Hi, our customers run small sewing workshops, and they stop the machine every time a bobbin runs out. I want an electric bobbin winder that screws to the sewing table and fills the next bobbin while they carry on sewing. Bobbin on, one press, and it stops by itself when full. If the thread runs out, it must give up within two minutes. People should be able to trim the thread right there without looking for scissors. We'd build 20,000 a year, and I need the making cost to stay around 15 euros.

It has to take ordinary metal lockstitch bobbins: 6 mm bore, 7.6 mm hub, 20 to 25 mm across, 9 to 10.5 mm high. Thread is 0.2 to 0.3 mm thick and breaks at about 10 N. I'd like the fill level adjustable from half to 80% of the winding space on any of those bobbins, and no bobbin should take longer than 40 seconds. Thread tension should adjust from 0.2 to 1.5 N and stay put while the table shakes. A bobbin should go on and off by hand with less than 15 N.

There's a free patch on the wooden table top of 220 x 120 mm, not counting the cord, and nothing may stand higher than 125 mm. It gets fixed from above with 3.5 mm wood screws. Keep it under 600 g so it ships in the parcel we already use. Power is a 230 V two-pin socket with no earth, so it has to be safe without one. Lint gets everywhere. Sleeves and fabric catch on the tension control, so that must survive a 100 N sideways pull.

The designer's answer:

**What the thread and bobbin ask of the drive**

The tensioner needs some reserve over 1.5 N, so I size the drive for 1.65 N. On a bobbin wound to 24 mm that is 1.65 × 12 = 19.8 N mm. The slowest job is 0.2 mm thread on the largest bobbin. Wound to 24 mm, it fills 8.2 × 8.9 = 73 mm², or 73 / 0.04 ≈ 1,825 turns. At 3,800 rpm that takes 29 s.

A stock 12 V brushed motor rated 20 N mm at 3,800 rpm (8 W) does both without gearing. It is 35.8 mm across and 50 mm long.

**Choosing the layout**

| Question | Chosen | Alternative | Why it loses |
|---|---|---|---|
| Motor position | upright, bobbin on top | lying down | saves at least 50 − 35.8 = 14 mm of height that we don't need, and moves bobbin and thread path to a side wall, where they take table space |
| Drive | spindle on the motor shaft | belt | the motor's speed already suits; a belt adds two pulleys and a bearing |
| Fill stop | light beam | turn counter | 0.3 mm thread needs (0.3/0.2)² = 2.25 times fewer turns than 0.2 mm |
| | | feeler arm | must swing clear at every bobbin change |
| Spreading the turns | long free span | cam traverse | a second mechanism within a 15 euro budget |
| Shell | 2.4 mm ABS, about 140 g | 2 mm cast aluminium | 55,500 mm² × 2 mm × 2.7 g/cm³ = 300 g, which takes 500 g to 660 g; it is also touchable metal with no earth |

The last fixed eye stands 105 mm from the spindle. Half of a 7.4 mm winding width is then only 3.7 / 105 rad, or 2°, so the thread can wander from flange to flange.

Motor, sensor and tensioner are fixed to the housing's top, so spindle, beam and thread eyes take their heights from one moulding. The box is 172 × 94 × 74 mm. Its height is a stack: 2.5 mm base, 6.1 mm clearance, 4 mm motor tabs, 50 mm motor, 9 mm seat and 2.4 mm recess.

**Holding a bobbin that must also come off**

The motor's 13 mm spigot sits in a 13.1 mm register, and two M3 screws pull its face against the seat. The spindle has a 5.9 mm pin for the 6 mm bore and a collar that stops the bobbin 5.2 mm above the top. A set screw bears on the shaft's flat. It sits 1.4 mm above the housing top, so a key reaches it without opening the box.

Friction drives the bobbin. A bowed leaf of 0.4 × 2.3 mm spring wire lies in a hole up the pin, and its crest stands out of a window. The shaft's end shuts the hole, so the leaf needs no glue. I estimate 12 N of grip. With two contacts at 3 mm radius and dry friction of 0.36, it passes 2 × 0.36 × 12 × 3 = 26 N mm against the 19.8 needed.

**Stopping at the chosen diameter**

An infrared emitter and a phototransistor face each other across a 39.6 mm gap, in two blocks joined by a bar. The beam passes behind the spindle, between the bobbin's flanges. The fork slides 6.1 mm, on slots over its two screws, which puts the beam 5.9 to 12 mm from the axis and stops the winding at 11.8 to 24 mm across. The receiver looks through two 1.5 mm holes in line, which shut out most room light. The board also ends a run after 90 s if the thread never reaches the beam.

**Tension that stays put**

Two dished discs squeeze the thread. The spring has 0.9 mm wire, four active coils and a rate of 0.9 N/mm. Seven turns of an M5 knob (5.6 mm) take it from 0.5 to 5.5 N. The upper disc tilts, so the thread carries about two thirds of that: 2 × 0.2 × 3.7 = 1.5 N, and about 1.65 N after the eye.

A washer keyed in the stud's slit has two pips that click into twelve notches under the knob. Each click changes the spring by 0.8 / 12 × 0.9 = 0.06 N. A square neck keys the stud and guide plate to the housing, so neither relies on the nut's clamp to keep it from turning.

The slit is the stud's weak section. With the knob at its lightest setting, 6.6 mm of slit stands free below the insert. A 100 N pull puts 50 × 3.3 = 165 N mm into each prong, on about 0.5 mm³. That is 330 MPa, plus about 40 MPa from bending of the whole stud. I harden it to class 10.9, which yields at about 900 MPa.

**Closing the box without thick bosses**

Bosses reaching from the top down to the base would grow with 1° of draft from 6.4 to 8.8 mm at the root and sink the show face. Instead, hollow towers with 1.5 mm walls rise from the base to bosses only 13.6 mm long. Funnels in the towers find the bosses. The screws go in from below, and four ears take the wood screws from above.

**Pieces at 20,000 a year**

| Piece | Material | Process and what it asks |
|---|---|---|
| Housing, base | ABS V0 | injection moulding; draft, even walls; slides for the housing's two wall openings |
| Sensor fork | ABS, black | injection moulding; blocks open below, a side pin for each block's holes |
| Knob | ABS | injection moulding; ribs along the pull, heat-set M5 insert |
| Spindle | brass C360 | turned, reamed, slotted, nickel-plated |
| Grip spring | stainless 301 | bent flat wire |
| Tension stud | 23MnB4 | cold-headed, rolled, slit, hardened; turning from 9 mm bar would cut away about two thirds |
| Guide plate, 2 discs | steel DC01 | stamped, case-hardened against the thread, chromed |
| Spring cup, stop washer | steel DC01 | stamped |
| Cutter | stainless 420 | stamped, hardened, ground |
| Tension spring | stainless 304 | coiled |
| Control board | FR4 | etched and soldered |
| Label | PET film | die-cut |

Motor, rocker switch, 16 mm push button, cord bush, optics, inserts and screws are bought. One 2.9 × 9.5 mm screw serves the base, board and cutter.

**Order of assembly**

1. Fork inserts, then the motor from below and its screws from above.
2. Leaf into the spindle, spindle onto the shaft, set screw.
3. Wired fork, then the cutter.
4. Guide plate, stud and nut, then discs, cup, spring, washer and knob.
5. Button, board, rocker and cord; then the base and the label.

**Check against the brief**

| Target | Verdict |
|---|---|
| 220 × 120 mm patch | met: 191 mm over the ears, about 105 mm from rocker to cord bush |
| 125 mm high | met: 113 mm with the knob at its lightest setting |
| Under 600 g | met as drawn: 500 g, still without the hood described below |
| Bobbin range | met: the largest clears the sensor blocks by 7.3 mm a side |
| Fill 50 to 80% | range met: needs 15.1 to 22.6 mm across, has 11.8 to 24 mm; even winding to be tested, and if the thread heaps up, a traverse must be added |
| 40 s | met by calculation: 29 s |
| One press, stops when full | has a start button and a light beam; to be tested |
| Gives up within two minutes | 90 s by design; to be tested |
| Tension 0.2 to 1.5 N | 0.15 to 1.65 N calculated; friction to be tested; missed on worn or oiled bobbins, which slip at about 1 N |
| Setting holds while the table shakes | to be tested |
| Bobbin on and off under 15 N | about 13 N estimated; to be tested |
| Trimming at the winder | hooked blade provided; cut to be tested |
| 100 N on the tension control | stud met: about 370 MPa with the pull at the knob's middle, 490 MPa at its top edge, of about 900 MPa; the knob's insert, the stud's plastic boss and the base's towers, screws and ears to be tested |
| 10 N thread pull | guide plate met: 34 N mm on 3.8 mm³ is 9 MPa, and DC01 yields at 140 MPa or more |
| 3.5 mm wood screws | met: four 4.5 mm holes, clear from above |
| Safe without earth | insulating shell and isolated 12 V supply; to be tested |
| Lint | the base has a rim, but nothing is sealed; lens and discs need brushing, how often is to be tested |
| 15 euros | not costed; parts, moulds, assembly and hood must be priced before release; direct drive, no traverse, a stock motor and stamped parts serve it |

Weak spots still open:
- A worn or oiled bobbin bore slips at about 1 N of tension, so the pin must stay dry. A leaf 1.5 times as strong would hold 1.5 N, but a dry bobbin would then need about 13 × 1.5 = 20 N by hand, over the 15 N allowed. Question for the buyer: may oiled bobbins be wiped first, and worn ones be wound below 1 N?
- At full tension on a 24 mm winding the motor runs at 99% of its rated torque. The brief's 1.5 N at 22.6 mm takes 1.5 × 11.3 = 17 N mm, or 85%. If the discs grip harder than calculated, the spring must be softer.
- If the beam is set beyond a smaller bobbin's flange, only the timer or the overload cut-out stops the run. The fork needs a scale marked by bobbin size, which the model doesn't have yet.
The gravest one: the spindle is unguarded and relies on the bobbin slipping under a finger, but the collar doesn't slip and can wind in hair or a sleeve. Before release, both need a hood that stops the motor when opened, which costs a hand movement per bobbin, some money and part of the 100 g in hand. The model doesn't have this hood yet and still shows the spindle unguarded.

design.py (build123d, millimetres) builds the pieces and their assembly, and ends with product, the parts list, where each made piece names the folder of its shop programs. Its other words: bodies: what moves as one, the first standing still; joins: how the copies of a body hold; joints: a tree, each at 0 in the pose drawn; holds_by: the pair that keeps a setting, or hand, or load; flexible: thin and springy; stops: copies that meet at the end of a range; followers: pushed along until they touch; springs: their two ends; cables: drawn only; order: each copy with the way it comes from, and how far; show: about six seconds of the product at work; stands: false if it is held, hung or bolted down; mounted: what a wall, door or bench holds; comes_out: pulls right out; prop: only held or worked on; hosted: borne by the machine named in part_of; part_of: the larger machine; yearly: how many are made in a year; spec: the ratings, loads, sizes and flows of such a product; harnesses: wires and cables with their ends, holds and runs, cut to length; tolerances: datums, sizes and fits that matter, by piece. Part 1 of 2:

FILE: design.py
"""Electronic bobbin winder for a sewing table: direct drive, disc tensioner, infrared fill stop."""
from math import cos, radians, sin, tan

from build123d import *


UP = (Align.CENTER, Align.CENTER, Align.MIN)
DOWN = (Align.CENTER, Align.CENTER, Align.MAX)

# Housing
LENGTH, DEPTH, HEIGHT = 172, 94, 74
CORNER_R, EDGE_R, SIDE_DRAFT = 6.5, 3, 0.6
WALL, DRAFT, ROOT_R = 2.4, 1, 0.6
CEILING = HEIGHT - WALL
BOSS_D, PILOT_D, SCREW_HOLE = 6.4, 2.4, 3.4  # for 2.9 mm thread-forming screws

# Base
BASE_T, BASE_GAP = 2.5, 0.25
RIM_T, RIM_H = 1.3, 3.5
EAR_Y, EAR_W, EAR_APEX, EAR_R = 24.2, 26, 13.5, 7.5
EAR_HOLE_X, EAR_HOLE_D = LENGTH / 2 + 4, 4.5
TABLE_SCREW_L = 13
TOWERS = [(-62, -35), (-62, 35), (74.5, -6), (74.5, 35)]  # clear of the rocker and the tensioner
TOWER_D, TOWER_WALL, TOWER_TOP, TOWER_FLOOR = 12, 1.5, 58, 2  # the wells take a 1/4 inch bit
SOCKET_D, SOCKET_H, SOCKET_SLOPE = 7.4, 2, 12  # funnels that find the housing's bosses

# Motor, 500 frame: 13 mm spigot, two M3 holes 25 mm apart, 3.17 mm shaft with a flat
MOTOR_D, MOTOR_L, SPIGOT_D, SPIGOT_H, MOTOR_PITCH = 35.8, 50, 13, 4, 25
SHAFT_D, SHAFT_FLAT, SHAFT_L = 3.17, 1.1, 14.5
MOTOR_TAB_Y, MOTOR_TAB_L = 13, 4
MOTOR_SCREWS = [(side * MOTOR_PITCH / 2, 0) for side in (-1, 1)]

# Motor seat: a shallow recess with a centre opening and two screw cups
SPINDLE_AT, RECESS_D, RECESS_DEPTH, OPENING_D, CUP_BORE = (-46.6, 11.2), 39, 2.4, 15.6, 6.2
CUP_WALL, CUP_H, RING_D, RING_WALL = 1.4, 9, 35, 1.6
REGISTER_D, REGISTER_H = SPIGOT_D + 0.1, 3  # centres the motor
RECESS_SLOPE = 10
RECESS_Z = HEIGHT - RECESS_DEPTH
MOTOR_Z = RECESS_Z - CUP_H

# Spindle, for the trade's 6 mm bobbin bore
COLLAR_D, COLLAR_H, PIN_D, PIN_H, TIP_R, COLLAR_CHAMFER = 12.5, 11, 5.9, 16, 1.6, 0.3
SEAT_Z = HEIGHT + 5.2
SPINDLE_Z = SEAT_Z - COLLAR_H
SPINDLE_BORE, BORE_DEPTH = 3.2, MOTOR_Z + SHAFT_L - SPINDLE_Z  # it seats on the shaft's end
SET_SCREW_Z, SET_SCREW_L, SPINDLE_TURN = 7.2, 5, 30  # a key reaches the screw over the top

# Grip spring: a bowed leaf of round-edged flat wire, shut in the spindle's hole by the motor shaft. Both heels bear on the
# hole's wall and the crest stands out of a window, where the bobbin's bore presses it in
GRIP_T, GRIP_W, GRIP_R = 0.4, 2.3, 2
GRIP_LINE = [(-0.6, 9.35), (-0.82, 10.05), (0.2, 14), (3.72, 17.3), (-0.9, 24.2), (-0.6, 25.2)]  # (y, z) of its middle, free
GRIP_HOLE, GRIP_HOLE_END, SLOT_W, SLOT_FROM, SLOT_TO = 2.8, 25.6, 2.5, 12.5, 22.5

# Bobbin, standard lockstitch size
BOBBIN_D, BOBBIN_H, BOBBIN_BORE, HUB_D, FLANGE_T = 21, 9, 6, 7.6, 0.8

# Sensor fork: the motor stops when the thread reaches the beam's middle, at 11.8 to 24 mm across as the fork is slid back.
# Its origin is midway between its screws
FORK_Y, FORK_PITCH, FORK_TRAVEL = 32, 56.4, (-1.5, 4.6)
BLOCK_W, BLOCK_H, BLOCK_FRONT, BLOCK_BACK, BROW_R, BLOCK_R = 16.8, 15, -19.2, 7.2, 3, 0.7
FOOT_L, FOOT_H = 1.8, 2.8
BAR_Y, BAR_W, BAR_H, BAR_STEP = 0.6, 4.4, 5.6, 1.2
POCKET_Y, POCKET_L, POCKET_W, POCKET_R, POCKET_Z = -2.2, 15.2, 8.8, 3.8, 9
BEAM_Y, BEAM_Z, LENS_D, LENS_BORE = -13.4, 8.8, 3, 3.2  # T-1 (3 mm) lamp package
FORK_WALL, POCKET_FLOOR, LENS_SEAT, LENS_SEAT_W = 1.2, 1.6, 3.2, 7
APERTURE, BAFFLE_AT, BAFFLE_T, CRADLE_AT = 1.5, 4.1, 1, 8.5  # the receiver sees the emitter through two small holes in line
FORK_SLOT_L, FORK_SLOT_W = FORK_TRAVEL[1] - FORK_TRAVEL[0] + 3.2, 3.6  # for M3 screws
LEAD_Y, LEAD_HOLE, OPTIC_L = 20.5, 6, 4
BLANK_HOLE, BLANK_L = 3.5, 3  # an M2.5 screw and heat-set insert blank the mould pin's hole at each end
BLANK_OVERRUN = 0.3  # that hole runs on past its drafted rib
INSERT_HOLE, INSERT_BOSS_D, INSERT_BOSS_Z = 4, 8, CEILING - 4  # for M3 heat-set inserts
BLOCKS = [side * FORK_PITCH / 2 for side in (-1, 1)]
FORK_SCREWS = [(SPINDLE_AT[0] + x, FORK_Y) for x in BLOCKS]
FACE_X = FORK_PITCH / 2 - BLOCK_W / 2
EMITTER_X, RECEIVER_X, BLANK_X = FACE_X + LENS_SEAT, -FACE_X - CRADLE_AT, FACE_X + BLOCK_W - LENS_SEAT

# Cutter; its own origin is the front screw
CUTTER_AT, CUTTER_TURN, CUTTER_T, CUTTER_PAD = (-70, -19.6), -12, 0.8, 0.8
CUTTER_BOSS_H = 6.5
CUTTER_HOLES, CUTTER_HOLE_D = [(0, 0), (-1.7, 5.6)], 3.1
HOOK_W = 12.4
LIP_Y, LIP_L, LIP_ANGLE, LIP_R, LIP_CORNER = -13, 3.4, 20, 1.2, 1.5
NOTCH, EDGE_L, BEVEL = (-1.2, -8.1), 5.5, 25
CUTTER_LEFT = [(-6.6, 8.4, 3), (*NOTCH, 0.4), (-HOOK_W / 2, -11.6, 1)]
CUTTER_RIGHT = [(HOOK_W / 2, -7.2, 8), (1.1, 10.8, 3)]
EDGE_WAY = (Vector(CUTTER_LEFT[0][:2]) - Vector(NOTCH)).normalized()

# Tensioner, level with the bobbin: in seven turns the spring gives 0.5 to 5.5 N, and brakes the thread with 0.15 to 1.65 N
STUD_AT = (69, -26.2)
STUD_BOSS_D, STUD_BOSS_H, STUD_BOSS_Z, WEB_T = 11, 5.2, CEILING - 15, 1.5
STUD_D, STUD_PITCH, STUD_HOLE = 5, 0.8, 5.3  # M5
STUD_COLLAR_D, STUD_COLLAR_H, STUD_BELOW, STUD_ABOVE = 9, 1.5, 32.6, 27.4
NECK_W, NECK_D, NECK_L, NECK_PLAY = 5.2, 6.6, 8, 0.1  # a square neck keys stud and guide plate to the housing
SLIT_W, SLIT_L, STUD_THREAD, STUD_TIP = 1.5, 11.6, 10.6, 0.5
STUD_THREADS = [(-STUD_BELOW, STUD_THREAD - STUD_BELOW), (STUD_ABOVE, STUD_ABOVE - STUD_THREAD)]
GUIDE_T, GUIDE_TURN, GUIDE_BELLY, GUIDE_BELLY_R = 1.2, 55, 13.8, 20
WING_Y, WING_W, WING_ANGLE, WING_R = 11.8, 16, 40, 2
WING_TIP = [(-0.2, 8, 2), (-5, 8, 2)]
EYE_AT, EYE_D = (-1.6, 4.3), 2.4
DISC_T, DISC_BEND = 0.6, 2
DISC_LINE = [(0, 0), (6.8, 0), (10, 2.2), (11.5, 2.2)]
SPRING_CUP_T, SPRING_CUP_BEND = 0.5, 1.3
SPRING_CUP_LINE = [(0, 0), (7, 0), (7.8, 4)]
SPRING_D, SPRING_WIRE, SPRING_COILS, SPRING_FREE = 12.6, 0.9, 4, 18.5
STOP_D, STOP_T, STOP_BAR, STOP_HOLE_R = 13.5, 0.5, 1, 1.8
PIP_X, PIP_D, PIP_H, CLICKS = 4.6, 0.6, 0.3, 12  # two pips on the stop washer click into notches in the knob
KNOB_D, KNOB_H, KNOB_TAPER, KNOB_EDGE_R, KNOB_Z = 20.6, 19, 2, 1.5, HEIGHT + 16.5
RIBS, RIB_R, RIB_H, DIMPLE_D = 30, 1, 0.5, 8
KNOB_WALL, KNOB_BOSS_D, KNOB_BOSS_L = 1.9, 11, 8
INSERT_D, INSERT_L = 6.4, 6.7  # the hole for an M5 heat-set insert, and the insert's length
KNOB_TURNS = (-3, 10.5)  # from the end of the thread until it leaves the stud
GUIDE_Z = HEIGHT + STUD_BOSS_H
STUD_Z = GUIDE_Z + GUIDE_T
NIP_Z = STUD_Z + DISC_LINE[-1][1] + DISC_T
SPRING_Z = NIP_Z + DISC_T + SPRING_CUP_T
KNOB_SEAT = KNOB_H - KNOB_WALL - KNOB_BOSS_L
STOP_Z = KNOB_Z + KNOB_SEAT - STOP_T
SPRING_L = STOP_Z - SPRING_Z

# Start button: 16 mm panel device in a 16.2 hole
BUTTON_AT, BEZEL_W, BEZEL_H, CAP_W, CAP_H, BUTTON_STROKE = (-14, -30), 18.4, 1.8, 13.6, 3, 1.5
BUTTON_D, BUTTON_HOLE, BUTTON_L, BUTTON_TAB_X, BUTTON_TAB_L = 16, 16.2, 20, 3, 5

# Rocker switch: snap-in for a 27.6 x 10.8 cut-out, three 4.8 mm tabs
ROCKER_X, ROCKER_Z, ROCKER_BEZEL = 58, 13, (32, 14.4, 2)
ROCKER_CUT, ROCKER_DEPTH, ROCKER_TAB_PITCH, ROCKER_TAB_L = (27.6, 10.8), 16, 9, 8
ROCKER_R, ROCKER_W, ROCKER_PIVOT, ROCKER_TIP, ROCKER_TILT = 12, 8.4, -1.5, 36, 16

# Label
LABEL_X, LABEL_Z, LABEL_W, LABEL_H, LABEL_R, LABEL_T = -18.4, 35, 102, 46, 0.5, 0.2

# Circuit board, parts downward under the top
BOARD_AT, BOARD_W, BOARD_D, BOARD_T, BOARD_POST = (31, 2), 62, 74, 1.6, 9
BOARD_HOLES, BOARD_HOLE_D = [(x, y) for x in (-26.5, 26.5) for y in (-32.5, 32.5)], 3.2
BOARD_Z = CEILING - BOARD_POST

# Cord entry in the rear wall; the bush's two flats keep it from turning
CORD_X, CORD_Z, CORD_D, RELIEF_D, RELIEF_FLATS, RELIEF_L = 62, 32, 5, 11, 9.8, 8
PLUG_AT = (162, 80, 113)  # in a wall socket behind the table
COIL_R, COIL_Y, COIL_H = 42, 108, 25


def wall_plane(side, x, z):
    """A plane on the outside of the front (side -1) or rear (side 1) wall, z pointing out."""
    lean = radians(SIDE_DRAFT)
    return Plane((x, side * (DEPTH / 2 - z * tan(lean)), z), x_dir=(-side, 0, 0), z_dir=(0, side * cos(lean), sin(lean)))


def rounded(corners):
    """A face from (x, y, radius) corners, counter-clockwise."""
    with BuildSketch() as face:
        Polygon(*[c[:2] for c in corners], align=None)
        for x, y, radius in corners:
            if radius:
                fillet(face.vertices().sort_by_distance((x, y, 0))[0], radius)
    return face.sketch


def rings(part, z, diameter):
    """The part's circular edges of that diameter at that height."""
    return [e for e in part.edges().filter_by(GeomType.CIRCLE) if abs(e.radius - diameter / 2) + abs(e.arc_center.Z - z) < 0.01]


def flange(face, y, width, thickness, radius, angle):
    """A sheet's bend, starting at y, and the face (drawn from y = 0 on) that it turns up."""
    axis = Axis((0, y, thickness + radius), (1, 0, 0))
    with BuildPart() as part:
        with BuildSketch(Plane.XZ.offset(-y)):
            Rectangle(width, thickness, align=(Align.CENTER, Align.MIN))
        revolve(axis=axis, revolution_arc=angle)
        extrude((Pos(0, y) * face).rotate(axis, angle), amount=thickness)
    return part.part


def pressing(line, bend, thickness):
    """A round pressing of even thickness, from the (r, z) line of its underside."""
    with BuildPart() as part:
        with BuildSketch(Plane.XZ):
            with BuildLine():
                FilletPolyline([(r, z + thickness / 2) for r, z in line], radius=bend)
            trace(line_width=thickness)
        revolve(axis=Axis.Z)
    return part.part


def housing_form(inset=0):
    """The housing as a solid block, or with an inset its hollow."""
    with BuildPart() as part:
        with BuildSketch():
            RectangleRounded(LENGTH - 2 * inset, DEPTH - 2 * inset, CORNER_R - inset)
        extrude(amount=HEIGHT - inset, taper=SIDE_DRAFT)
        fillet(part.edges().group_by(Axis.Z)[-1], max(EDGE_R - inset, 1))
    return part.part


def cutter_pad(width):
    """The oblong round the cutter's two screws."""
    with BuildSketch() as pad:
        SlotArc(Edge.make_line(*CUTTER_HOLES), width)
    return Pos(*CUTTER_AT) * Rot(Z=CUTTER_TURN) * pad.sketch


CUTTER_SCREWS = [(Pos(*CUTTER_AT) * Rot(Z=CUTTER_TURN) * Pos(*hole)).position for hole in CUTTER_HOLES]
BOARD_SCREWS = [(BOARD_AT[0] + x, BOARD_AT[1] + y) for x, y in BOARD_HOLES]
ROCKER_PLANE = wall_plane(-1, ROCKER_X, ROCKER_Z)
CORD_PLANE = wall_plane(1, CORD_X, CORD_Z)


def relief_section(play=0):
    with BuildSketch() as section:
        Circle(RELIEF_D / 2 + play)
        Rectangle(2 * RELIEF_D, RELIEF_FLATS + 2 * play, mode=Mode.INTERSECT)
    return section.sketch


def wall_openings(reach=WALL + 1):
    """The rocker's opening in the front wall and the cord's in the rear wall."""
    with BuildPart() as part:
        with BuildSketch(Plane.XZ.offset(DEPTH / 2)), Locations((ROCKER_X, ROCKER_Z)):
            Rectangle(*ROCKER_CUT)
        with BuildSketch(Plane.XZ.offset(-DEPTH / 2)), Locations((CORD_X, CORD_Z)):
            add(relief_section(0.1))
        extrude(amount=reach, both=True)
    return part.part


def make_housing():
    with BuildPart() as part:
        add(housing_form())
        add(housing_form(WALL), mode=Mode.SUBTRACT)
        # Motor seat: the recess, and under it two cups, a ring that the motor bears on and a register for its spigot
        with BuildSketch(Plane.XY.offset(CEILING)), Locations(SPINDLE_AT):
            Circle(RECESS_D / 2 + WALL)
        extrude(amount=-RECESS_DEPTH, taper=DRAFT)
        with BuildSketch(Plane.XY.offset(RECESS_Z - WALL)), Locations(SPINDLE_AT):
            Circle(RING_D / 2)
            Circle(RING_D / 2 - RING_WALL, mode=Mode.SUBTRACT)
            Circle(OPENING_D / 2 + CUP_WALL)
            with Locations(MOTOR_SCREWS):
                Circle(CUP_BORE / 2 + CUP_WALL)
        extrude(amount=WALL - CUP_H, taper=DRAFT)
        with BuildSketch(Plane.XY.offset(HEIGHT)), Locations(SPINDLE_AT):
            Circle(RECESS_D / 2)
        extrude(amount=-RECESS_DEPTH, taper=RECESS_SLOPE, mode=Mode.SUBTRACT)
        with BuildSketch(Plane.XY.offset(RECESS_Z)), Locations(SPINDLE_AT), Locations(MOTOR_SCREWS):
            Circle(CUP_BORE / 2)
        extrude(amount=WALL - CUP_H, taper=DRAFT, mode=Mode.SUBTRACT)
        with BuildSketch(Plane.XY.offset(RECESS_Z)), Locations(SPINDLE_AT):
            Circle(OPENING_D / 2)
        extrude(amount=REGISTER_H - CUP_H, taper=DRAFT, mode=Mode.SUBTRACT)
        # Seats for the tensioner and the cutter
        with BuildSketch(Plane.XY.offset(HEIGHT)), Locations(STUD_AT):
            Circle(STUD_BOSS_D / 2)
        extrude(amount=STUD_BOSS_H, taper=DRAFT)
        extrude(Pos(Z=HEIGHT) * cutter_pad(BOSS_D), amount=CUTTER_PAD, dir=(0, 0, 1))
        # Bosses under the top
        extrude(Pos(Z=CEILING) * cutter_pad(BOSS_D), amount=CUTTER_BOSS_H, dir=(0, 0, -1))
        for places, diameter, end in ((TOWERS, BOSS_D, TOWER_TOP), (BOARD_SCREWS, BOSS_D, BOARD_Z),
                                      (FORK_SCREWS, INSERT_BOSS_D, INSERT_BOSS_Z), ([STUD_AT], STUD_BOSS_D, STUD_BOSS_Z)):
            with BuildSketch(Plane.XY.offset(CEILING)), Locations(places):
                Circle(diameter / 2)
            extrude(amount=end - CEILING, taper=DRAFT)
            fillet(rings(part, CEILING, diameter), ROOT_R)
        for places, end in ((TOWERS, TOWER_TOP), (BOARD_SCREWS, BOARD_Z)):
            with BuildSketch(Plane.XY.offset(end)), Locations(places):
                Circle(PILOT_D / 2)
            extrude(amount=CEILING - end, taper=SIDE_DRAFT, mode=Mode.SUBTRACT)
        # Webs that tie the tensioner's boss to the right and front walls, its bore, and the socket for the stud's neck
        for turn, reach in ((0, LENGTH / 2 - STUD_AT[0]), (-90, DEPTH / 2 + STUD_AT[1])):
            with BuildSketch(Plane.XY.offset(CEILING)), Locations(STUD_AT):
                Rectangle(reach - WALL / 2, WEB_T, rotation=turn, align=(Align.MIN, Align.CENTER))
            extrude(amount=STUD_BOSS_Z - CEILING, taper=SIDE_DRAFT)
        with BuildSketch(Plane.XY.offset(CEILING)), Locations(STUD_AT):
            Circle(STUD_HOLE / 2)
        extrude(amount=STUD_BOSS_Z - CEILING, taper=-SIDE_DRAFT, mode=Mode.SUBTRACT)
        with BuildSketch(Plane.XY.offset(GUIDE_Z)), Locations(STUD_AT):
            RectangleRounded(NECK_W + 2 * NECK_PLAY, NECK_W + 2 * NECK_PLAY, ROOT_R, rotation=GUIDE_TURN)
        extrude(amount=CEILING - GUIDE_Z, taper=DRAFT / 2, mode=Mode.SUBTRACT)
        # Holes through the top
        with BuildSketch(Plane.XY.offset(GUIDE_Z)):
            with Locations(SPINDLE_AT):
                Circle(REGISTER_D / 2)
                with Locations(MOTOR_SCREWS):
                    Circle(SCREW_HOLE / 2)
            with Locations(FORK_SCREWS):
                Circle(INSERT_HOLE / 2)
            with Locations([(x, LEAD_Y) for x, _ in FORK_SCREWS]):
                Circle(LEAD_HOLE / 2)
            with Locations([(p.X, p.Y) for p in CUTTER_SCREWS]):
                Circle(PILOT_D / 2)
            with Locations(BUTTON_AT):
                Circle(BUTTON_HOLE / 2)
        extrude(amount=MOTOR_Z - GUIDE_Z, mode=Mode.SUBTRACT)
        # Openings in the walls: rocker, cord, and notches for the ears
        add(wall_openings(), mode=Mode.SUBTRACT)
        with Locations((0, -EAR_Y), (0, EAR_Y)):
            Box(LENGTH + 2, EAR_W + 2 * BASE_GAP, BASE_T + BASE_GAP, align=UP, mode=Mode.SUBTRACT)
    return part.part


def make_base():
    inset = WALL + BASE_GAP
    half = EAR_W / 2
    ear = rounded([(-2 * WALL, -half, 0), (0.3, -half, 0.5), (1.2, 2.4 - half, 4), (EAR_APEX, 0, EAR_R),
                   (1.2, half - 2.4, 4), (0.3, half, 0.5), (-2 * WALL, half, 0)])
    with BuildPart() as part:
        with BuildSketch():
            RectangleRounded(LENGTH - 2 * inset, DEPTH - 2 * inset, CORNER_R - inset)
            for turn in (0, 180):
                with Locations(Rot(Z=turn)), Locations((LENGTH / 2, -EAR_Y), (LENGTH / 2, EAR_Y)):
                    add(ear)
            with GridLocations(2 * EAR_HOLE_X, 2 * EAR_Y, 2, 2):
                Circle(EAR_HOLE_D / 2, mode=Mode.SUBTRACT)
        extrude(amount=BASE_T)
        # Rim that stiffens the plate and keeps lint out
        with BuildSketch(Plane.XY.offset(BASE_T)):
            RectangleRounded(LENGTH - 2 * inset, DEPTH - 2 * inset, CORNER_R - inset)
            offset(amount=-RIM_T, mode=Mode.SUBTRACT)
        extrude(amount=RIM_H, taper=DRAFT)
        # Screw towers
        with BuildSketch(Plane.XY.offset(BASE_T)), Locations(TOWERS):
            Circle(TOWER_D / 2)
        extrude(amount=TOWER_TOP + SOCKET_H - BASE_T, taper=SIDE_DRAFT)
        fillet(rings(part, BASE_T, TOWER_D), ROOT_R)
        with BuildSketch(), Locations(TOWERS):
            Circle(TOWER_D / 2 - TOWER_WALL)
        extrude(amount=TOWER_TOP - TOWER_FLOOR, taper=SIDE_DRAFT, mode=Mode.SUBTRACT)
        with BuildSketch(Plane.XY.offset(TOWER_TOP + SOCKET_H)), Locations(TOWERS):
            Circle(SOCKET_D / 2)
        extrude(amount=-SOCKET_H, taper=SOCKET_SLOPE, mode=Mode.SUBTRACT)
        with Locations([(x, y, TOWER_TOP) for x, y in TOWERS]):
            Hole(SCREW_HOLE / 2)
    return part.part


def make_spindle():
    with BuildPart() as part:
        Cylinder(COLLAR_D / 2, COLLAR_H, align=UP)
        chamfer(part.edges().filter_by(GeomType.CIRCLE), COLLAR_CHAMFER)
        Cylinder(PIN_D / 2, COLLAR_H + PIN_H, align=UP)
        fillet(part.edges().sort_by(Axis.Z)[-1], TIP_R)
        Cylinder(SPINDLE_BORE / 2, BORE_DEPTH, align=UP, mode=Mode.SUBTRACT)
        with BuildSketch(Plane.YZ), Locations((0, SET_SCREW_Z)):
            Circle(1.5)  # M3
        extrude(amount=COLLAR_D, mode=Mode.SUBTRACT)
        # Hole and window for the grip spring
        Cylinder(GRIP_HOLE / 2, GRIP_HOLE_END, align=UP, mode=Mode.SUBTRACT)
        with BuildSketch(Plane.XZ), Locations((0, (SLOT_FROM + SLOT_TO) / 2)):
            SlotCenterToCenter(SLOT_TO - SLOT_FROM, SLOT_W, rotation=90)
        extrude(amount=-PIN_D, mode=Mode.SUBTRACT)
    return part.part


def make_grip_spring():
    with BuildPart() as part:
        with BuildLine(Plane.YZ) as middle:
            FilletPolyline(GRIP_LINE, radius=GRIP_R)
        with BuildSketch(Plane(middle.line @ 0, x_dir=(1, 0, 0), z_dir=middle.line % 0)):
            SlotOverall(GRIP_W, GRIP_T)
        sweep()
    return part.part


def fork_form(inset=0):
    """The fork's blocks and bar as solids, or with an inset their hollows."""
    with BuildPart() as part:
        with BuildSketch(), Locations([(x, (BLOCK_FRONT + BLOCK_BACK) / 2) for x in BLOCKS]):
            Rectangle(BLOCK_W - 2 * inset, BLOCK_BACK - BLOCK_FRONT - 2 * inset)
        extrude(amount=BLOCK_H - inset, taper=DRAFT)
        fillet(part.edges().group_by(Axis.Z)[-1].group_by(Axis.Y)[0], BROW_R - inset)
        brow_seams = part.edges().filter_by(Axis.X).filter_by_position(Axis.Y, BLOCK_FRONT, 0)
        fillet(part.edges().filter_by_position(Axis.Z, 1, BLOCK_H + 1) - brow_seams, BLOCK_R)
        with BuildSketch(Plane.YZ) as bar:
            with Locations((BAR_Y, 0)):
                Trapezoid(BAR_W - 2 * inset, BAR_H - inset, 90 - 2 * DRAFT, align=(Align.CENTER, Align.MIN))
            fillet(bar.vertices().group_by(Axis.Y)[-1], BLOCK_R)
        extrude(amount=FORK_PITCH / 2 - BLOCK_W / 4, both=True)
    return part.part


def fork_hollow():
    """The inside of the fork and its two screw slots."""
    slot_y = -sum(FORK_TRAVEL) / 2
    with BuildPart() as part:
        add(fork_form(FORK_WALL))
        with BuildSketch(Plane.XY.offset(BLOCK_H)), Locations([(x, POCKET_Y) for x in BLOCKS]):
            SlotOverall(POCKET_L + 2 * FORK_WALL, POCKET_W + 2 * FORK_WALL, rotation=90)
            Rectangle(POCKET_W + 2 * FORK_WALL, POCKET_L, align=(Align.CENTER, Align.MIN))
        extrude(amount=POCKET_Z - POCKET_FLOOR - BLOCK_H, taper=DRAFT, mode=Mode.SUBTRACT)
        with BuildSketch(Plane.XY.offset(POCKET_Z)), Locations([(x, slot_y) for x in BLOCKS]):
            SlotOverall(FORK_SLOT_L + 2 * POCKET_FLOOR, FORK_SLOT_W + 2 * POCKET_FLOOR, rotation=90)
        extrude(amount=-POCKET_Z, taper=DRAFT, mode=Mode.SUBTRACT)
        # Ribs from the front wall: the emitter's seat, the baffle, the receiver's cradle and the blanking screws' seats
        with BuildSketch(Plane.XY.offset(BEAM_Z - LENS_SEAT_W / 2)):
            for x, thickness in ((FACE_X, LENS_SEAT), (-FACE_X - BAFFLE_AT, BAFFLE_T), (RECEIVER_X, FORK_WALL),
                                 (-BLANK_X - LENS_SEAT, LENS_SEAT), (BLANK_X, LENS_SEAT)):
                with Locations((x, BLOCK_FRONT)):
                    Rectangle(thickness, BEAM_Y + LENS_SEAT_W / 2 - BLOCK_FRONT, align=Align.MIN)
        extrude(amount=BLOCK_H - BEAM_Z + LENS_SEAT_W / 2, taper=-DRAFT / 2, mode=Mode.SUBTRACT)
        with BuildSketch(Plane.YZ.offset(RECEIVER_X + FORK_WALL / 2)), Locations((BEAM_Y, BEAM_Z)):
            Circle(LENS_BORE / 2)
            Polygon((LENS_BORE / 2, 0), (-LENS_BORE / 2, 0), (-LENS_SEAT_W / 4, -LENS_SEAT_W), (LENS_SEAT_W / 4, -LENS_SEAT_W), align=None)
        extrude(amount=FORK_WALL, both=True)
        with BuildSketch(), Locations([(x, slot_y) for x in BLOCKS]):
            SlotOverall(FORK_SLOT_L, FORK_SLOT_W, rotation=90)
        extrude(amount=POCKET_Z, taper=DRAFT / 2)
    return part.part


def beam_holes(side):
    """In line through a block: the emitter's bore (side 1) or the receiver's two apertures (side -1), then the blanking screw's hole."""
    with BuildPart() as part:
        with BuildSketch(Plane.YZ.offset(side * FACE_X)), Locations((BEAM_Y, BEAM_Z)):
            Circle((LENS_BORE if side > 0 else APERTURE) / 2)
        extrude(amount=side * (BLANK_X - FACE_X), taper=-SIDE_DRAFT)
        with BuildSketch(Plane.YZ.offset(side * (BLANK_X - BLANK_OVERRUN))), Locations((BEAM_Y, BEAM_Z)):
            Circle(BLANK_HOLE / 2)
        extrude(amount=side * FORK_PITCH)
    return part.part


def make_fork():
    with BuildPart() as part:
        add(fork_form())
        with BuildSketch():
            with Locations([(x, BLOCK_FRONT) for x in BLOCKS]):
                RectangleRounded(BLOCK_W, 2 * FOOT_L, BLOCK_R)
            with Locations((0, BAR_Y - BAR_W / 2)):
                Rectangle(FORK_PITCH, 2 * BAR_STEP)
        extrude(amount=FOOT_H, taper=DRAFT)
        add(fork_hollow(), mode=Mode.SUBTRACT)
        with BuildSketch(Plane.XY.offset(BLOCK_H)), Locations([(x, POCKET_Y) for x in BLOCKS]):
            RectangleRounded(POCKET_W, POCKET_L, POCKET_R)
        extrude(amount=POCKET_Z - BLOCK_H, taper=DRAFT, mode=Mode.SUBTRACT)
        add([beam_holes(-1), beam_holes(1)], mode=Mode.SUBTRACT)
    return part.part


def make_cutter():
    lip = rounded([(-HOOK_W / 2, 0, 0), (HOOK_W / 2, 0, 0), (HOOK_W / 2, LIP_L, LIP_CORNER), (-HOOK_W / 2, LIP_L, LIP_CORNER)])
    with BuildPart() as part:
        with BuildSketch():
            add(rounded([*CUTTER_LEFT, (-HOOK_W / 2, LIP_Y, 0), (HOOK_W / 2, LIP_Y, 0), *CUTTER_RIGHT]))
            with Locations(CUTTER_HOLES):
                Circle(CUTTER_HOLE_D / 2, mode=Mode.SUBTRACT)
        extrude(amount=CUTTER_T)
        add(flange(lip, -LIP_Y, HOOK_W, CUTTER_T, LIP_R, LIP_ANGLE), rotation=(0, 0, 180))
        # Ground edge, running back from the notch
        with BuildSketch(Plane(NOTCH, x_dir=(EDGE_WAY.Y, -EDGE_WAY.X, 0), z_dir=EDGE_WAY)):
            Polygon((0, 0), (0, -CUTTER_T), (CUTTER_T / tan(radians(BEVEL)), -CUTTER_T), align=None)
        extrude(amount=EDGE_L, mode=Mode.SUBTRACT)
    return part.part


def make_stud():
    with BuildPart() as part:
        with Locations((0, 0, -STUD_BELOW)):
            Cylinder(STUD_D / 2, STUD_BELOW + STUD_ABOVE, align=UP)
        chamfer(part.edges().filter_by(GeomType.CIRCLE), STUD_TIP)
        Cylinder(STUD_COLLAR_D / 2, STUD_COLLAR_H, align=UP)
        with BuildSketch():
            Circle(NECK_D / 2)
            Rectangle(NECK_W, NECK_W, mode=Mode.INTERSECT)
        extrude(amount=-NECK_L)
        with Locations((0, 0, STUD_ABOVE)):
            Box(STUD_D, SLIT_W, SLIT_L, align=DOWN, mode=Mode.SUBTRACT)
    return part.part


def make_guide_plate():
    half = WING_W / 2
    with BuildSketch() as wing:
        add(rounded([(-half, 0, 0), (half, 0, 0), *WING_TIP]))
        with Locations(EYE_AT):
            Circle(EYE_D / 2, mode=Mode.SUBTRACT)
    with BuildPart() as part:
        with BuildSketch():
            add(rounded([(half, -WING_Y, 0), (GUIDE_BELLY, 0, GUIDE_BELLY_R), (half, WING_Y, 0),
                         (-half, WING_Y, 0), (-GUIDE_BELLY, 0, GUIDE_BELLY_R), (-half, -WING_Y, 0)]))
            RectangleRounded(NECK_W + NECK_PLAY, NECK_W + NECK_PLAY, GUIDE_T / 2, mode=Mode.SUBTRACT)
        extrude(amount=GUIDE_T)
        mirror(add(flange(wing.sketch, WING_Y, WING_W, GUIDE_T, WING_R, WING_ANGLE)), about=Plane.XZ)
    return part.part


def make_tension_disc():
    with BuildPart() as part:
        add(pressing(DISC_LINE, DISC_BEND, DISC_T))
        Hole(STUD_HOLE / 2)
    return part.part


def make_spring_cup():
    with BuildPart() as part:
        add(pressing(SPRING_CUP_LINE, SPRING_CUP_BEND, SPRING_CUP_T))
        split(bisect_by=Plane.XY.offset(SPRING_CUP_LINE[-1][1]), keep=Keep.BOTTOM)
        Hole(STUD_HOLE / 2)
    return part.part


def make_tension_spring():
    # The room that the coil takes as fitted
    with BuildPart() as part:
        Cylinder(SPRING_D / 2, SPRING_L, align=UP)
        Hole(SPRING_D / 2 - SPRING_WIRE)
    return part.part


# One of the stop washer's two windows; the bar between them runs in the stud's slit
STOP_WINDOW = [(STUD_HOLE / 2, STOP_BAR / 2, 0.2), (STUD_HOLE / 2, STUD_HOLE / 2, STOP_HOLE_R),
               (-STUD_HOLE / 2, STUD_HOLE / 2, STOP_HOLE_R), (-STUD_HOLE / 2, STOP_BAR / 2, 0.2)]


def make_stop_washer():
    with BuildPart() as part:
        with BuildSketch():
            Circle(STOP_D / 2)
            with PolarLocations(0, 2):
                add(rounded(STOP_WINDOW), mode=Mode.SUBTRACT)
        extrude(amount=STOP_T)
        for z, mode in ((STOP_T, Mode.ADD), (0, Mode.SUBTRACT)):
            with Locations((-PIP_X, 0, z), (PIP_X, 0, z)):
                Cone(PIP_D / 2 + PIP_H, PIP_D / 2, PIP_H, align=UP, mode=mode)
    return part.part


def knob_form(inset, height):
    with BuildPart() as part:
        with BuildSketch():
            Circle(KNOB_D / 2 - inset)
        extrude(amount=height, taper=KNOB_TAPER)
    return part.part


def make_knob():
    blank = knob_form(-0.1, KNOB_H)
    with BuildPart() as part:
        add(knob_form(RIB_H, KNOB_H))
        with PolarLocations(KNOB_D / 2 - RIB_R, RIBS), Locations(Rot(Y=-KNOB_TAPER)):
            Cylinder(RIB_R, 3 * KNOB_H)
        add(blank.fillet(KNOB_EDGE_R, [blank.edges().sort_by(Axis.Z)[-1]]), mode=Mode.INTERSECT)
        # Cored skirt and the boss for the M5 insert
        add(knob_form(KNOB_WALL, KNOB_H - KNOB_WALL), mode=Mode.SUBTRACT)
        with BuildSketch(Plane.XY.offset(KNOB_H - KNOB_WALL)):
            Circle(KNOB_BOSS_D / 2)
        extrude(amount=-KNOB_BOSS_L, taper=DRAFT)
        fillet(part.edges().filter_by(GeomType.CIRCLE).filter_by_position(Axis.Z, KNOB_H - KNOB_WALL - 0.01, KNOB_H - KNOB_WALL + 0.01), ROOT_R)
        with BuildSketch(Plane.XY.offset(KNOB_SEAT)):
            Circle(INSERT_D / 2)
        extrude(amount=KNOB_BOSS_L, taper=DRAFT / 2, mode=Mode.SUBTRACT)
        # Notches for the stop washer's pips
        with BuildSketch(Plane.XY.offset(KNOB_SEAT)), PolarLocations(PIP_X, CLICKS):
            Rectangle(KNOB_BOSS_D / 3, PIP_D + 2 * PIP_H + 0.1)
        extrude(amount=PIP_H + 0.1, taper=45, mode=Mode.SUBTRACT)
        with Locations((0, 0, KNOB_H)):
            CounterSinkHole(STUD_HOLE / 2, DIMPLE_D / 2, counter_sink_angle=110)
    return part.part


def make_label():
    with BuildPart() as part:
        with BuildSketch():
            RectangleRounded(LABEL_W, LABEL_H, LABEL_R)
        extrude(amount=LABEL_T)
    return part.part


def make_board():
    with BuildPart() as part:
        with BuildSketch():
            Rectangle(BOARD_W, BOARD_D)
            with Locations(BOARD_HOLES):
                Circle(BOARD_HOLE_D / 2, mode=Mode.SUBTRACT)
        extrude(amount=BOARD_T)
    return part.part


# Bought parts

def make_bobbin():
    with BuildPart() as part:
        with BuildSketch(Plane.XZ):
            Rectangle(BOBBIN_D / 2, BOBBIN_H, align=Align.MIN)
            with Locations((HUB_D / 2, FLANGE_T)):
                Rectangle(BOBBIN_D, BOBBIN_H - 2 * FLANGE_T, align=Align.MIN, mode=Mode.SUBTRACT)
        revolve(axis=Axis.Z)
        fillet(rings(part, FLANGE_T, HUB_D) + rings(part, BOBBIN_H - FLANGE_T, HUB_D), FLANGE_T)
        Hole(BOBBIN_BORE / 2)
    return part.part


def make_motor():
    with BuildPart() as part:
        Cylinder(MOTOR_D / 2, MOTOR_L, align=DOWN)
        fillet(part.edges().filter_by(GeomType.CIRCLE), 1)
        with Locations((0, 0, SPIGOT_H)):
            Cylinder(SPIGOT_D / 2, MOTOR_L + 2 * SPIGOT_H, align=DOWN)
            Hole(SHAFT_D / 2 + 0.02, depth=MOTOR_L)
        with Locations(MOTOR_SCREWS):
            Hole(1.5, depth=6)
        with Locations((0, -MOTOR_TAB_Y, -MOTOR_L), (0, MOTOR_TAB_Y, -MOTOR_L)):
            Box(2.8, 0.5, MOTOR_TAB_L, align=DOWN)
    return part.part


def make_motor_shaft():
    with BuildPart() as part:
        with Locations((0, 0, SHAFT_L)):
            Cylinder(SHAFT_D / 2, SHAFT_L + MOTOR_L - SPIGOT_H, align=DOWN)
        with Locations((SHAFT_FLAT, 0, SPIGOT_H + 1)):
            Box(SHAFT_D, SHAFT_D, SHAFT_L, align=(Align.MIN, Align.CENTER, Align.MIN), mode=Mode.SUBTRACT)
    return part.part


def make_optic():
    """Emitter or phototransistor; the flange's front is at z = 0."""
    with BuildPart() as part:
        Cylinder(LENS_D / 2, 4.2, align=UP)
        fillet(part.edges().sort_by(Axis.Z)[-1], 1.4)
        Cylinder(1.9, 1, align=DOWN)
        with GridLocations(1, 2.5, 1, 2):
            Box(0.5, 0.5, OPTIC_L, align=DOWN)
    return part.part


def make_button():
    with BuildPart() as part:
        with BuildSketch():
            Rectangle(BEZEL_W, BEZEL_W)
        extrude(amount=BEZEL_H, taper=30)
        Cylinder(BUTTON_D / 2, BUTTON_L, align=DOWN)
        with Locations((0, 0, BEZEL_H)):
            Box(CAP_W + 0.2, CAP_W + 0.2, BUTTON_STROKE, align=DOWN, mode=Mode.SUBTRACT)
            Hole(4.05, depth=10)
        with Locations((-BUTTON_TAB_X, 0, -BUTTON_L), (BUTTON_TAB_X, 0, -BUTTON_L)):
            Box(0.5, 2.8, BUTTON_TAB_L, align=DOWN)
    return part.part


def make_button_cap():
    with BuildPart() as part:
        Box(CAP_W, CAP_W, CAP_H, align=UP)
        fillet(part.edges().filter_by(Axis.Z) + part.edges().group_by(Axis.Z)[-1], 0.5)
        Cylinder(4, 8, align=DOWN)
    return part.part


def make_rocker_switch():
    with BuildPart() as part:
        Box(*ROCKER_BEZEL, align=UP)
        chamfer(part.edges().group_by(Axis.Z)[-1], 0.7)
        Box(ROCKER_CUT[0] - 0.2, ROCKER_CUT[1] - 0.2, ROCKER_DEPTH, align=DOWN)
        with BuildSketch(Plane.XZ):  # snap wings
            Polygon((ROCKER_CUT[0] / 2 + 0.4, -WALL), (-ROCKER_CUT[0] / 2 - 0.4, -WALL),
                    (-ROCKER_CUT[0] / 2 + 0.1, -8), (ROCKER_CUT[0] / 2 - 0.1, -8), align=None)
        extrude(amount=2.5, both=True)
        with Locations((0, 0, ROCKER_BEZEL[2])):
            Box(2 * ROCKER_R + 0.4, ROCKER_W + 0.2, 10, align=DOWN, mode=Mode.SUBTRACT)
        with Locations((0, 0, ROCKER_PIVOT)):
            Cylinder(1.05, ROCKER_W + 1.4, rotation=(90, 0, 0), mode=Mode.SUBTRACT)
        with Locations((0, 0, -ROCKER_DEPTH)), GridLocations(ROCKER_TAB_PITCH, 1, 3, 1):
            Box(0.8, 4.8, ROCKER_TAB_L, align=DOWN)
    return part.part


def make_rocker():
    x, z = ROCKER_R * cos(radians(ROCKER_TIP)), ROCKER_R * sin(radians(ROCKER_TIP))
    with BuildPart() as part:
        with BuildSketch(Plane.XZ):
            Circle(ROCKER_R)
            with BuildLine():
                ThreePointArc((-x, z), (0, z - 2.2), (x, z))
                Polyline((x, z), (x, ROCKER_R + 1), (-x, ROCKER_R + 1), (-x, z))
            make_face(mode=Mode.SUBTRACT)
            split(bisect_by=Plane.ZX.offset(-2))
        extrude(amount=ROCKER_W / 2, both=True)
        Cylinder(1, ROCKER_W + 1.2, rotation=(90, 0, 0))
    return part.part


def make_strain_relief():
    with BuildPart() as part:
        Cylinder(RELIEF_D / 2 + 1.2, 3, align=UP)
        extrude(relief_section(), amount=-WALL)
        with Locations((0, 0, -WALL)):
            Cone(RELIEF_FLATS / 2 - 0.5, RELIEF_FLATS / 2 + 0.6, RELIEF_L - WALL, align=DOWN)
        Hole(CORD_D / 2)
    return part.part


def make_mains_plug():
    """Angled two-pin plug to EN 50075; the cord leaves at z = 0."""
    with BuildPart() as part:
        with BuildSketch(Plane.XZ.offset(6)), Locations((0, 18)):
            Polygon((17.6, 0), (10.8, 6.8), (-10.8, 6.8), (-17.6, 0), (-10.8, -6.8), (10.8, -6.8), align=None)
        extrude(amount=-24)
        fillet(part.edges(), 1.5)
        Cone(3.5, 4.4, 12, align=UP)
        with BuildSketch(Plane.XZ.offset(-18)), Locations((-9.5, 18), (9.5, 18)):
            Circle(2)
        extrude(amount=-19)
    return part.part


def make_screw(d, length, head_d, head_h, point):
    """Pan head with a cross recess."""
    with BuildPart() as part:
        Cylinder(head_d / 2, head_h, align=UP)
        fillet(part.edges().sort_by(Axis.Z)[-1], 0.55 * head_h)
        Cylinder(d / 2, length, align=DOWN)
        chamfer(part.edges().sort_by(Axis.Z)[0], point, min(point, 0.38 * d), reference=part.faces().filter_by(GeomType.CYLINDER).sort_by(Axis.Z)[0])
        for plane in (Plane.XZ, Plane.YZ):
            with BuildSketch(plane):
                Polygon((-0.3 * head_d, head_h), (-0.1 * d, 0.3 * head_h), (0.1 * d, 0.3 * head_h), (0.3 * head_d, head_h), align=None)
            extrude(amount=0.12 * d, both=True, mode=Mode.SUBTRACT)
    return part.part


def make_set_screw():
    with BuildPart() as part:
        Cylinder(1.5, SET_SCREW_L, align=DOWN)
        chamfer(part.edges().sort_by(Axis.Z)[0], 0.35)
        with BuildSketch():
            RegularPolygon(0.75, 6, major_radius=False)
        extrude(amount=-2, mode=Mode.SUBTRACT)
    return part.part


def make_nut(d, flats, height, collar=0):
    with BuildPart() as part:
        with BuildSketch():
            RegularPolygon(flats / 2, 6, major_radius=False)
        extrude(amount=height)
        Cylinder(flats / 2 - 0.3, height + collar, align=UP)
        Hole(d / 2)
    return part.part


def make_ring(bore, outside, height, align=UP):
    """Washer or heat-set insert."""
    with BuildPart() as part:
        Cylinder(outside / 2, height, align=align)
        Hole(bore / 2)
    return part.part

# Places
FLIP = Rot(X=180)
ON_TABLE = Pos(Z=TABLE_SCREW_L - BASE_T)  # the table top lies this far above the tip of its screw
AT_MOTOR = Pos(*SPINDLE_AT, MOTOR_Z)
AT_SPINDLE = Pos(*SPINDLE_AT, SPINDLE_Z) * Rot(Z=SPINDLE_TURN)
AT_FORK = Pos(SPINDLE_AT[0], FORK_Y, HEIGHT)
AT_EMITTER = AT_FORK * Pos(EMITTER_X, BEAM_Y, BEAM_Z) * Rot(Y=-90)
AT_RECEIVER = AT_FORK * Pos(RECEIVER_X, BEAM_Y, BEAM_Z) * Rot(Y=90)
AT_BLANKS = [AT_FORK * Pos(side * (FACE_X + BLOCK_W - BEAM_Z * tan(radians(DRAFT))), BEAM_Y, BEAM_Z) * Rot(Y=side * 90) for side in (-1, 1)]
AT_STUD = Pos(*STUD_AT) * Rot(Z=GUIDE_TURN)
AT_BUTTON = Pos(*BUTTON_AT, HEIGHT)
AT_ROCKER = ROCKER_PLANE.location * Pos(Z=ROCKER_PIVOT)
AT_PLUG = Pos(*PLUG_AT) * Rot(Y=25)

if __name__ == "__main__":
    case_screw = make_screw(2.9, 9.5, 5.5, 2.4, 2.3)
    motor_screw = make_screw(3, 6, 5.6, 2.4, 0.35)
    fork_screw = make_screw(3, 16, 5.6, 2.4, 0.35)
    fork_washer, fork_insert = make_ring(3.2, 7, 0.5), make_ring(3, INSERT_HOLE, 5, DOWN)
    blank_screw, blank_insert = make_screw(2.5, BLANK_L, 5, 2.1, 0.3), make_ring(2.5, BLANK_HOLE, BLANK_L, DOWN)
    disc, optic = make_tension_disc(), make_optic()
    assembly = Compound(children=[
        Location() * make_housing(),  # Housing-1
        Location() * make_base(),  # Base-1
        *[Pos(x, y, TOWER_TOP - TOWER_FLOOR) * FLIP * case_screw for x, y in TOWERS],  # Base screw
        Pos(-EAR_HOLE_X, -EAR_Y, BASE_T) * make_screw(3.5, TABLE_SCREW_L, 6.6, 2.9, 2.8),  # Table screw-1
        wall_plane(-1, LABEL_X, LABEL_Z).location * make_label(),  # Label-1
        AT_MOTOR * make_motor(),  # Motor-1
        AT_MOTOR * Rot(Z=SPINDLE_TURN) * make_motor_shaft(),  # Motor shaft-1
        *[AT_MOTOR * Pos(x, y, WALL) * motor_screw for x, y in MOTOR_SCREWS],  # Motor screw, nylon patch
        AT_SPINDLE * make_spindle(),  # Spindle-1
        AT_SPINDLE * Pos(SHAFT_FLAT + SET_SCREW_L, 0, SET_SCREW_Z) * Rot(Y=90) * make_set_screw(),  # Set screw, thread lock-1
        AT_SPINDLE * make_grip_spring(),  # Grip spring-1
        Pos(*SPINDLE_AT, SEAT_Z) * make_bobbin(),  # Bobbin-1
        AT_FORK * make_fork(),  # Sensor fork-1
        AT_EMITTER * optic,  # Infrared emitter-1
        AT_RECEIVER * optic,
        *[place * blank_insert for place in AT_BLANKS],  # Blanking insert
        *[place * blank_screw for place in AT_BLANKS],  # Blanking screw
        *[Pos(x, y, HEIGHT) * fork_insert for x, y in FORK_SCREWS],  # Fork insert
        *[Pos(x, y, HEIGHT + POCKET_Z) * fork_washer for x, y in FORK_SCREWS],  # Fork washer
        *[Pos(x, y, HEIGHT + POCKET_Z + 0.5) * fork_screw for x, y in FORK_SCREWS],  # Fork screw
        Pos(*CUTTER_AT, HEIGHT + CUTTER_PAD) * Rot(Z=CUTTER_TURN) * make_cutter(),  # Cutter-1
        *[Pos(p.X, p.Y, HEIGHT + CUTTER_PAD + CUTTER_T) * case_screw for p in CUTTER_SCREWS],  # Cutter screw
        AT_STUD * Pos(Z=GUIDE_Z) * make_guide_plate(),  # Guide plate-1
        AT_STUD * Pos(Z=STUD_Z) * make_stud(),  # Tension stud-1
        AT_STUD * Pos(Z=STUD_BOSS_Z) * FLIP * make_ring(STUD_HOLE, 10, 1),  # Stud washer-1
        AT_STUD * Pos(Z=STUD_BOSS_Z - 1) * FLIP * make_ring(STUD_HOLE, 10, 0.5),  # Wave washer-1
        AT_STUD * Pos(Z=STUD_BOSS_Z - 1.5) * FLIP * make_nut(STUD_D, 8, 4.7, 1.5),  # Stud nut-1
        AT_STUD * Pos(Z=NIP_Z) * FLIP * disc,  # Tension disc-1
        AT_STUD * Pos(Z=NIP_Z) * disc,  # Tension disc-2
        AT_STUD * Pos(Z=NIP_Z + DISC_T) * make_spring_cup(),  # Spring cup-1
        AT_STUD * Pos(Z=SPRING_Z) * make_tension_spring(),  # Tension spring-1
        AT_STUD * Pos(Z=STOP_Z) * make_stop_washer(),  # Stop washer-1
        AT_STUD * Pos(Z=KNOB_Z) * make_knob(),  # Knob-1
        AT_STUD * Pos(Z=KNOB_Z + KNOB_SEAT) * FLIP * make_ring(STUD_D, INSERT_D, INSERT_L, DOWN),  # Knob insert-1
        AT_BUTTON * make_button(),  # Start button-1
        AT_BUTTON * Pos(Z=BEZEL_H) * make_button_cap(),  # Button cap-1
        AT_BUTTON * Pos(Z=-WALL) * FLIP * make_nut(BUTTON_D, 19, 3),  # Button nut-1
        ROCKER_PLANE.location * make_rocker_switch(),  # Power switch-1
        AT_ROCKER * Rot(Y=ROCKER_TILT) * make_rocker(),  # Lit rocker-1
        Pos(*BOARD_AT, BOARD_Z) * FLIP * make_board(),  # Control board-1
        *[Pos(x, y, BOARD_Z - BOARD_T) * FLIP * case_screw for x, y in BOARD_SCREWS],  # Board screw
        CORD_PLANE.location * make_strain_relief(),  # Strain relief-1
        AT_PLUG * make_mains_plug(),  # Mains plug-1
    ]).move(ON_TABLE)


def at(x=0, y=0, z=0, on=Location()):
    """A point of the housing, or of what is placed on it, in the product's frame."""
    return [round(v, 2) for v in (ON_TABLE * on * Pos(x, y, z)).position]


def way(place, x=0, y=0, z=0):
    return [round(v, 4) for v in (place * Pos(x, y, z)).position - place.position]


def copies(name, count):
    return [f"{name}-{n + 1}" for n in range(count)]


def put(names, side, travel):
    return {"put": [names] if isinstance(names, str) else names, "from": side, "travel": travel}


ABOVE, BELOW = [0, 0, 1], [0, 0, -1]
WHITE = "#f1f0ec plastic"
MOTOR = "brushed DC motor, 545 frame, 12 V 8 W, 3 ohm, 5000 rpm free, 20 N mm at 1 A and 3800 rpm, with suppression capacitors"
BUTTON = "momentary push button switch, 16 mm, square cap, 24 V 1 A"
ROCKER = "snap-in rocker switch with red neon lamp, 250 V 6 A"
AT_WING = AT_STUD * Pos(0, WING_Y, STUD_Z + WING_R) * Rot(X=WING_ANGLE)
EYE = at(*EYE_AT, -WING_R - GUIDE_T / 2, AT_WING)
THREAD = [at(-4, 5, NIP_Z, AT_STUD), EYE, at(SPINDLE_AT[0] - 1, SPINDLE_AT[1] - HUB_D / 2, SEAT_Z + BOBBIN_H / 2)]
THREAD_WAY = list((Vector(THREAD[2]) - Vector(EYE)).normalized())
SPINDLE_WAY = way(AT_SPINDLE, 1)
BOARD = "Control board-1"

# The cord hangs from its plug; its spare length lies coiled on the table behind the housing
DROP = [at(*point) for point in ((154, 80, 97), (148, 80, 87), (140, 80, 78), (129, 80, 68), (116, 80, 60), (102, 79, 54), (88, 77, 49), (55, 70, 40))]
COIL = [at(CORD_X - COIL_R * (1 + sin(radians(a))), COIL_Y - COIL_R * cos(radians(a)), COIL_H - a / 60) for a in range(0, 1351, 15)]

# Wiring: live goes through the rocker to the board, and neutral also feeds the rocker's lamp.
# Class II, with no earth: all that can be touched lies behind the isolated 12 V supply. Each soldered lead is held
# beside its joint, so that a broken one reaches no mains part
HARNESSES = [
    {"name": "Mains", "after": "Mains plug-1",
     "ends": {"plug": {"on": "Mains plug-1", "by": "mould", "at": at(on=AT_PLUG), "out": way(AT_PLUG, z=-1)},
              "strip": {"by": "strip", "at": at(z=-WALL - 12, on=CORD_PLANE.location), "along": way(CORD_PLANE.location, z=-1)},
              "switch": {"on": "Power switch-1", "by": "spade 4.8", "at": at(0, 0, -ROCKER_DEPTH - 2, ROCKER_PLANE.location),
                         "out": way(ROCKER_PLANE.location, z=-1), "row": [-1, 0, 0], "pitch": ROCKER_TAB_PITCH},
              "board": {"board": BOARD, "ref": "J1", "fitted_in_place": True}},
     "holds": {"relief": {"by": "Strain relief-1", "at": at(z=-WALL, on=CORD_PLANE.location), "along": way(CORD_PLANE.location, z=-1)},
               "split": {"at": at(CORD_X - 4, 12, CORD_Z - 12), "along": [0, -1, -0.5]}},
     "runs": [{"via": ["plug", 1230, *DROP, *COIL, at(CORD_X, 72, 24), "relief"], "dressed": True},  # its turns lie on one another
              ["relief", 12, "strip"],
              {"via": ["strip", 26, "split", 33, "switch"], "cover": "sleeve"},
              {"via": ["split", 24, "board"], "cover": "sleeve"}],
     "cables": [{"kind": "2x0.5 mains cable", "d": CORD_D, "from": "plug", "to": "strip",
                 "cores": [["L", "1", "1", "brown", 0.1], ["N", "2", "2", "blue", 0.1]]}],
     "wires": [["L", "strip.1", "switch.1", "0.5 mm2 brown", 0.1], ["L_SW", "switch.2", "board.1", "0.5 mm2 brown", 0.1],
               ["N", "strip.2", "switch.3", "0.5 mm2 blue", 0.1], ["N", "switch.3", "board.2", "0.5 mm2 blue", 0.1]]},
    {"name": "Motor", "after": "Mains plug-1",
     "ends": {"motor": {"on": "Motor-1", "by": "solder", "at": at(1.4, 0, 1 - MOTOR_L - MOTOR_TAB_L, AT_MOTOR),
                        "out": [1, 0, 0], "row": [0, 1, 0], "pitch": 2 * MOTOR_TAB_Y},
              "board": {"board": BOARD, "ref": "J2"}},
     "holds": {"can": {"tie": "Motor-1", "at": at(MOTOR_D / 2 + 1.5, 0, 8 - MOTOR_L, AT_MOTOR), "along": ABOVE}},
     "runs": [["motor", 28, at(MOTOR_D / 2 - 1, 0, -MOTOR_L - 3, AT_MOTOR), "can", 60, at(-18, 14, 36), at(-2, 16, 36), "board"]],
     "wires": [["+12V", "board.1", "motor.1", "AWG24 red", 1], ["MOTOR", "board.2", "motor.2", "AWG24 black", 1]]},
    {"name": "Button", "after": "Mains plug-1",
     "ends": {"button": {"on": "Start button-1", "by": "solder", "at": at(z=-BUTTON_L - BUTTON_TAB_L, on=AT_BUTTON),
                         "out": BELOW, "row": [1, 0, 0], "pitch": 2 * BUTTON_TAB_X},
              "board": {"board": BOARD, "ref": "J3"}},
     "holds": {"barrel": {"tie": "Start button-1", "at": at(0, BUTTON_D / 2 + 1.1, 3 - BUTTON_L, AT_BUTTON), "along": ABOVE}},
     "runs": [["button", 26, at(0, 5, -BUTTON_L - 12, AT_BUTTON), "barrel", 75, at(-13, -14, 63), at(-8, -2, 48), at(6, 7, 38), "board"]],
     "wires": [["ARM", "board.1", "button.1", "AWG26 black", 0.01], ["START", "board.2", "button.2", "AWG26 yellow", 0.01]]},
    {"name": "Sensor", "after": "@sensor",  # soldered to the optics before they go into the fork
     "ends": {"emitter": {"on": "Infrared emitter-1", "by": "solder", "at": at(-0.25, 0, 0.5 - OPTIC_L, AT_EMITTER), "out": BELOW, "row": [0, 1, 0], "pitch": 2.5},
              "receiver": {"on": "Phototransistor-1", "by": "solder", "at": at(0.25, 0, 0.5 - OPTIC_L, AT_RECEIVER), "out": BELOW, "row": [0, 1, 0], "pitch": 2.5},
              "board": {"board": BOARD, "ref": "J4", "fitted_in_place": True, "after": "Control board-1"}},
     "holds": {"join": {"tie": "Motor-1", "at": at(0, MOTOR_D / 2 + 1.1, -8, AT_MOTOR), "along": BELOW}},
     "runs": [["receiver", 64, at(FORK_SCREWS[0][0], LEAD_Y, CEILING - 3), at(-70, 23, 63), at(-62, 27.5, 66), at(-50, 31.5, 65), "join"],
              ["emitter", 60, at(FORK_SCREWS[1][0], LEAD_Y, CEILING - 3), at(-23, 24, 62), at(-33, 29, 65), at(-43, 31.5, 65), "join"],
              ["join", 86, at(-36, 33, 42), at(0, 34, 40), "board"]],
     "wires": [["IR", "board.1", "emitter.1", "AWG28 orange", 0.02], ["GND", "board.2", "emitter.2", "AWG28 black", 0.02],
               ["+12V", "board.3", "receiver.1", "AWG28 red", 0.01], ["BEAM", "board.4", "receiver.2", "AWG28 white", 0.01]]},
]

product = {
    "name": "Electronic bobbin winder",
    "yearly": 20000,
    "pieces": {
        "Housing": {"folder": "housing", "material": "ABS V0", "finish": WHITE},
        "Base": {"folder": "base", "material": "ABS V0", "finish": WHITE},
        "Sensor fork": {"folder": "sensor_fork", "material": "ABS", "finish": "black plastic"},
        "Knob": {"folder": "knob", "material": "ABS", "finish": "white plastic"},
        "Label": {"folder": "label", "material": "PET", "finish": "white plastic"},
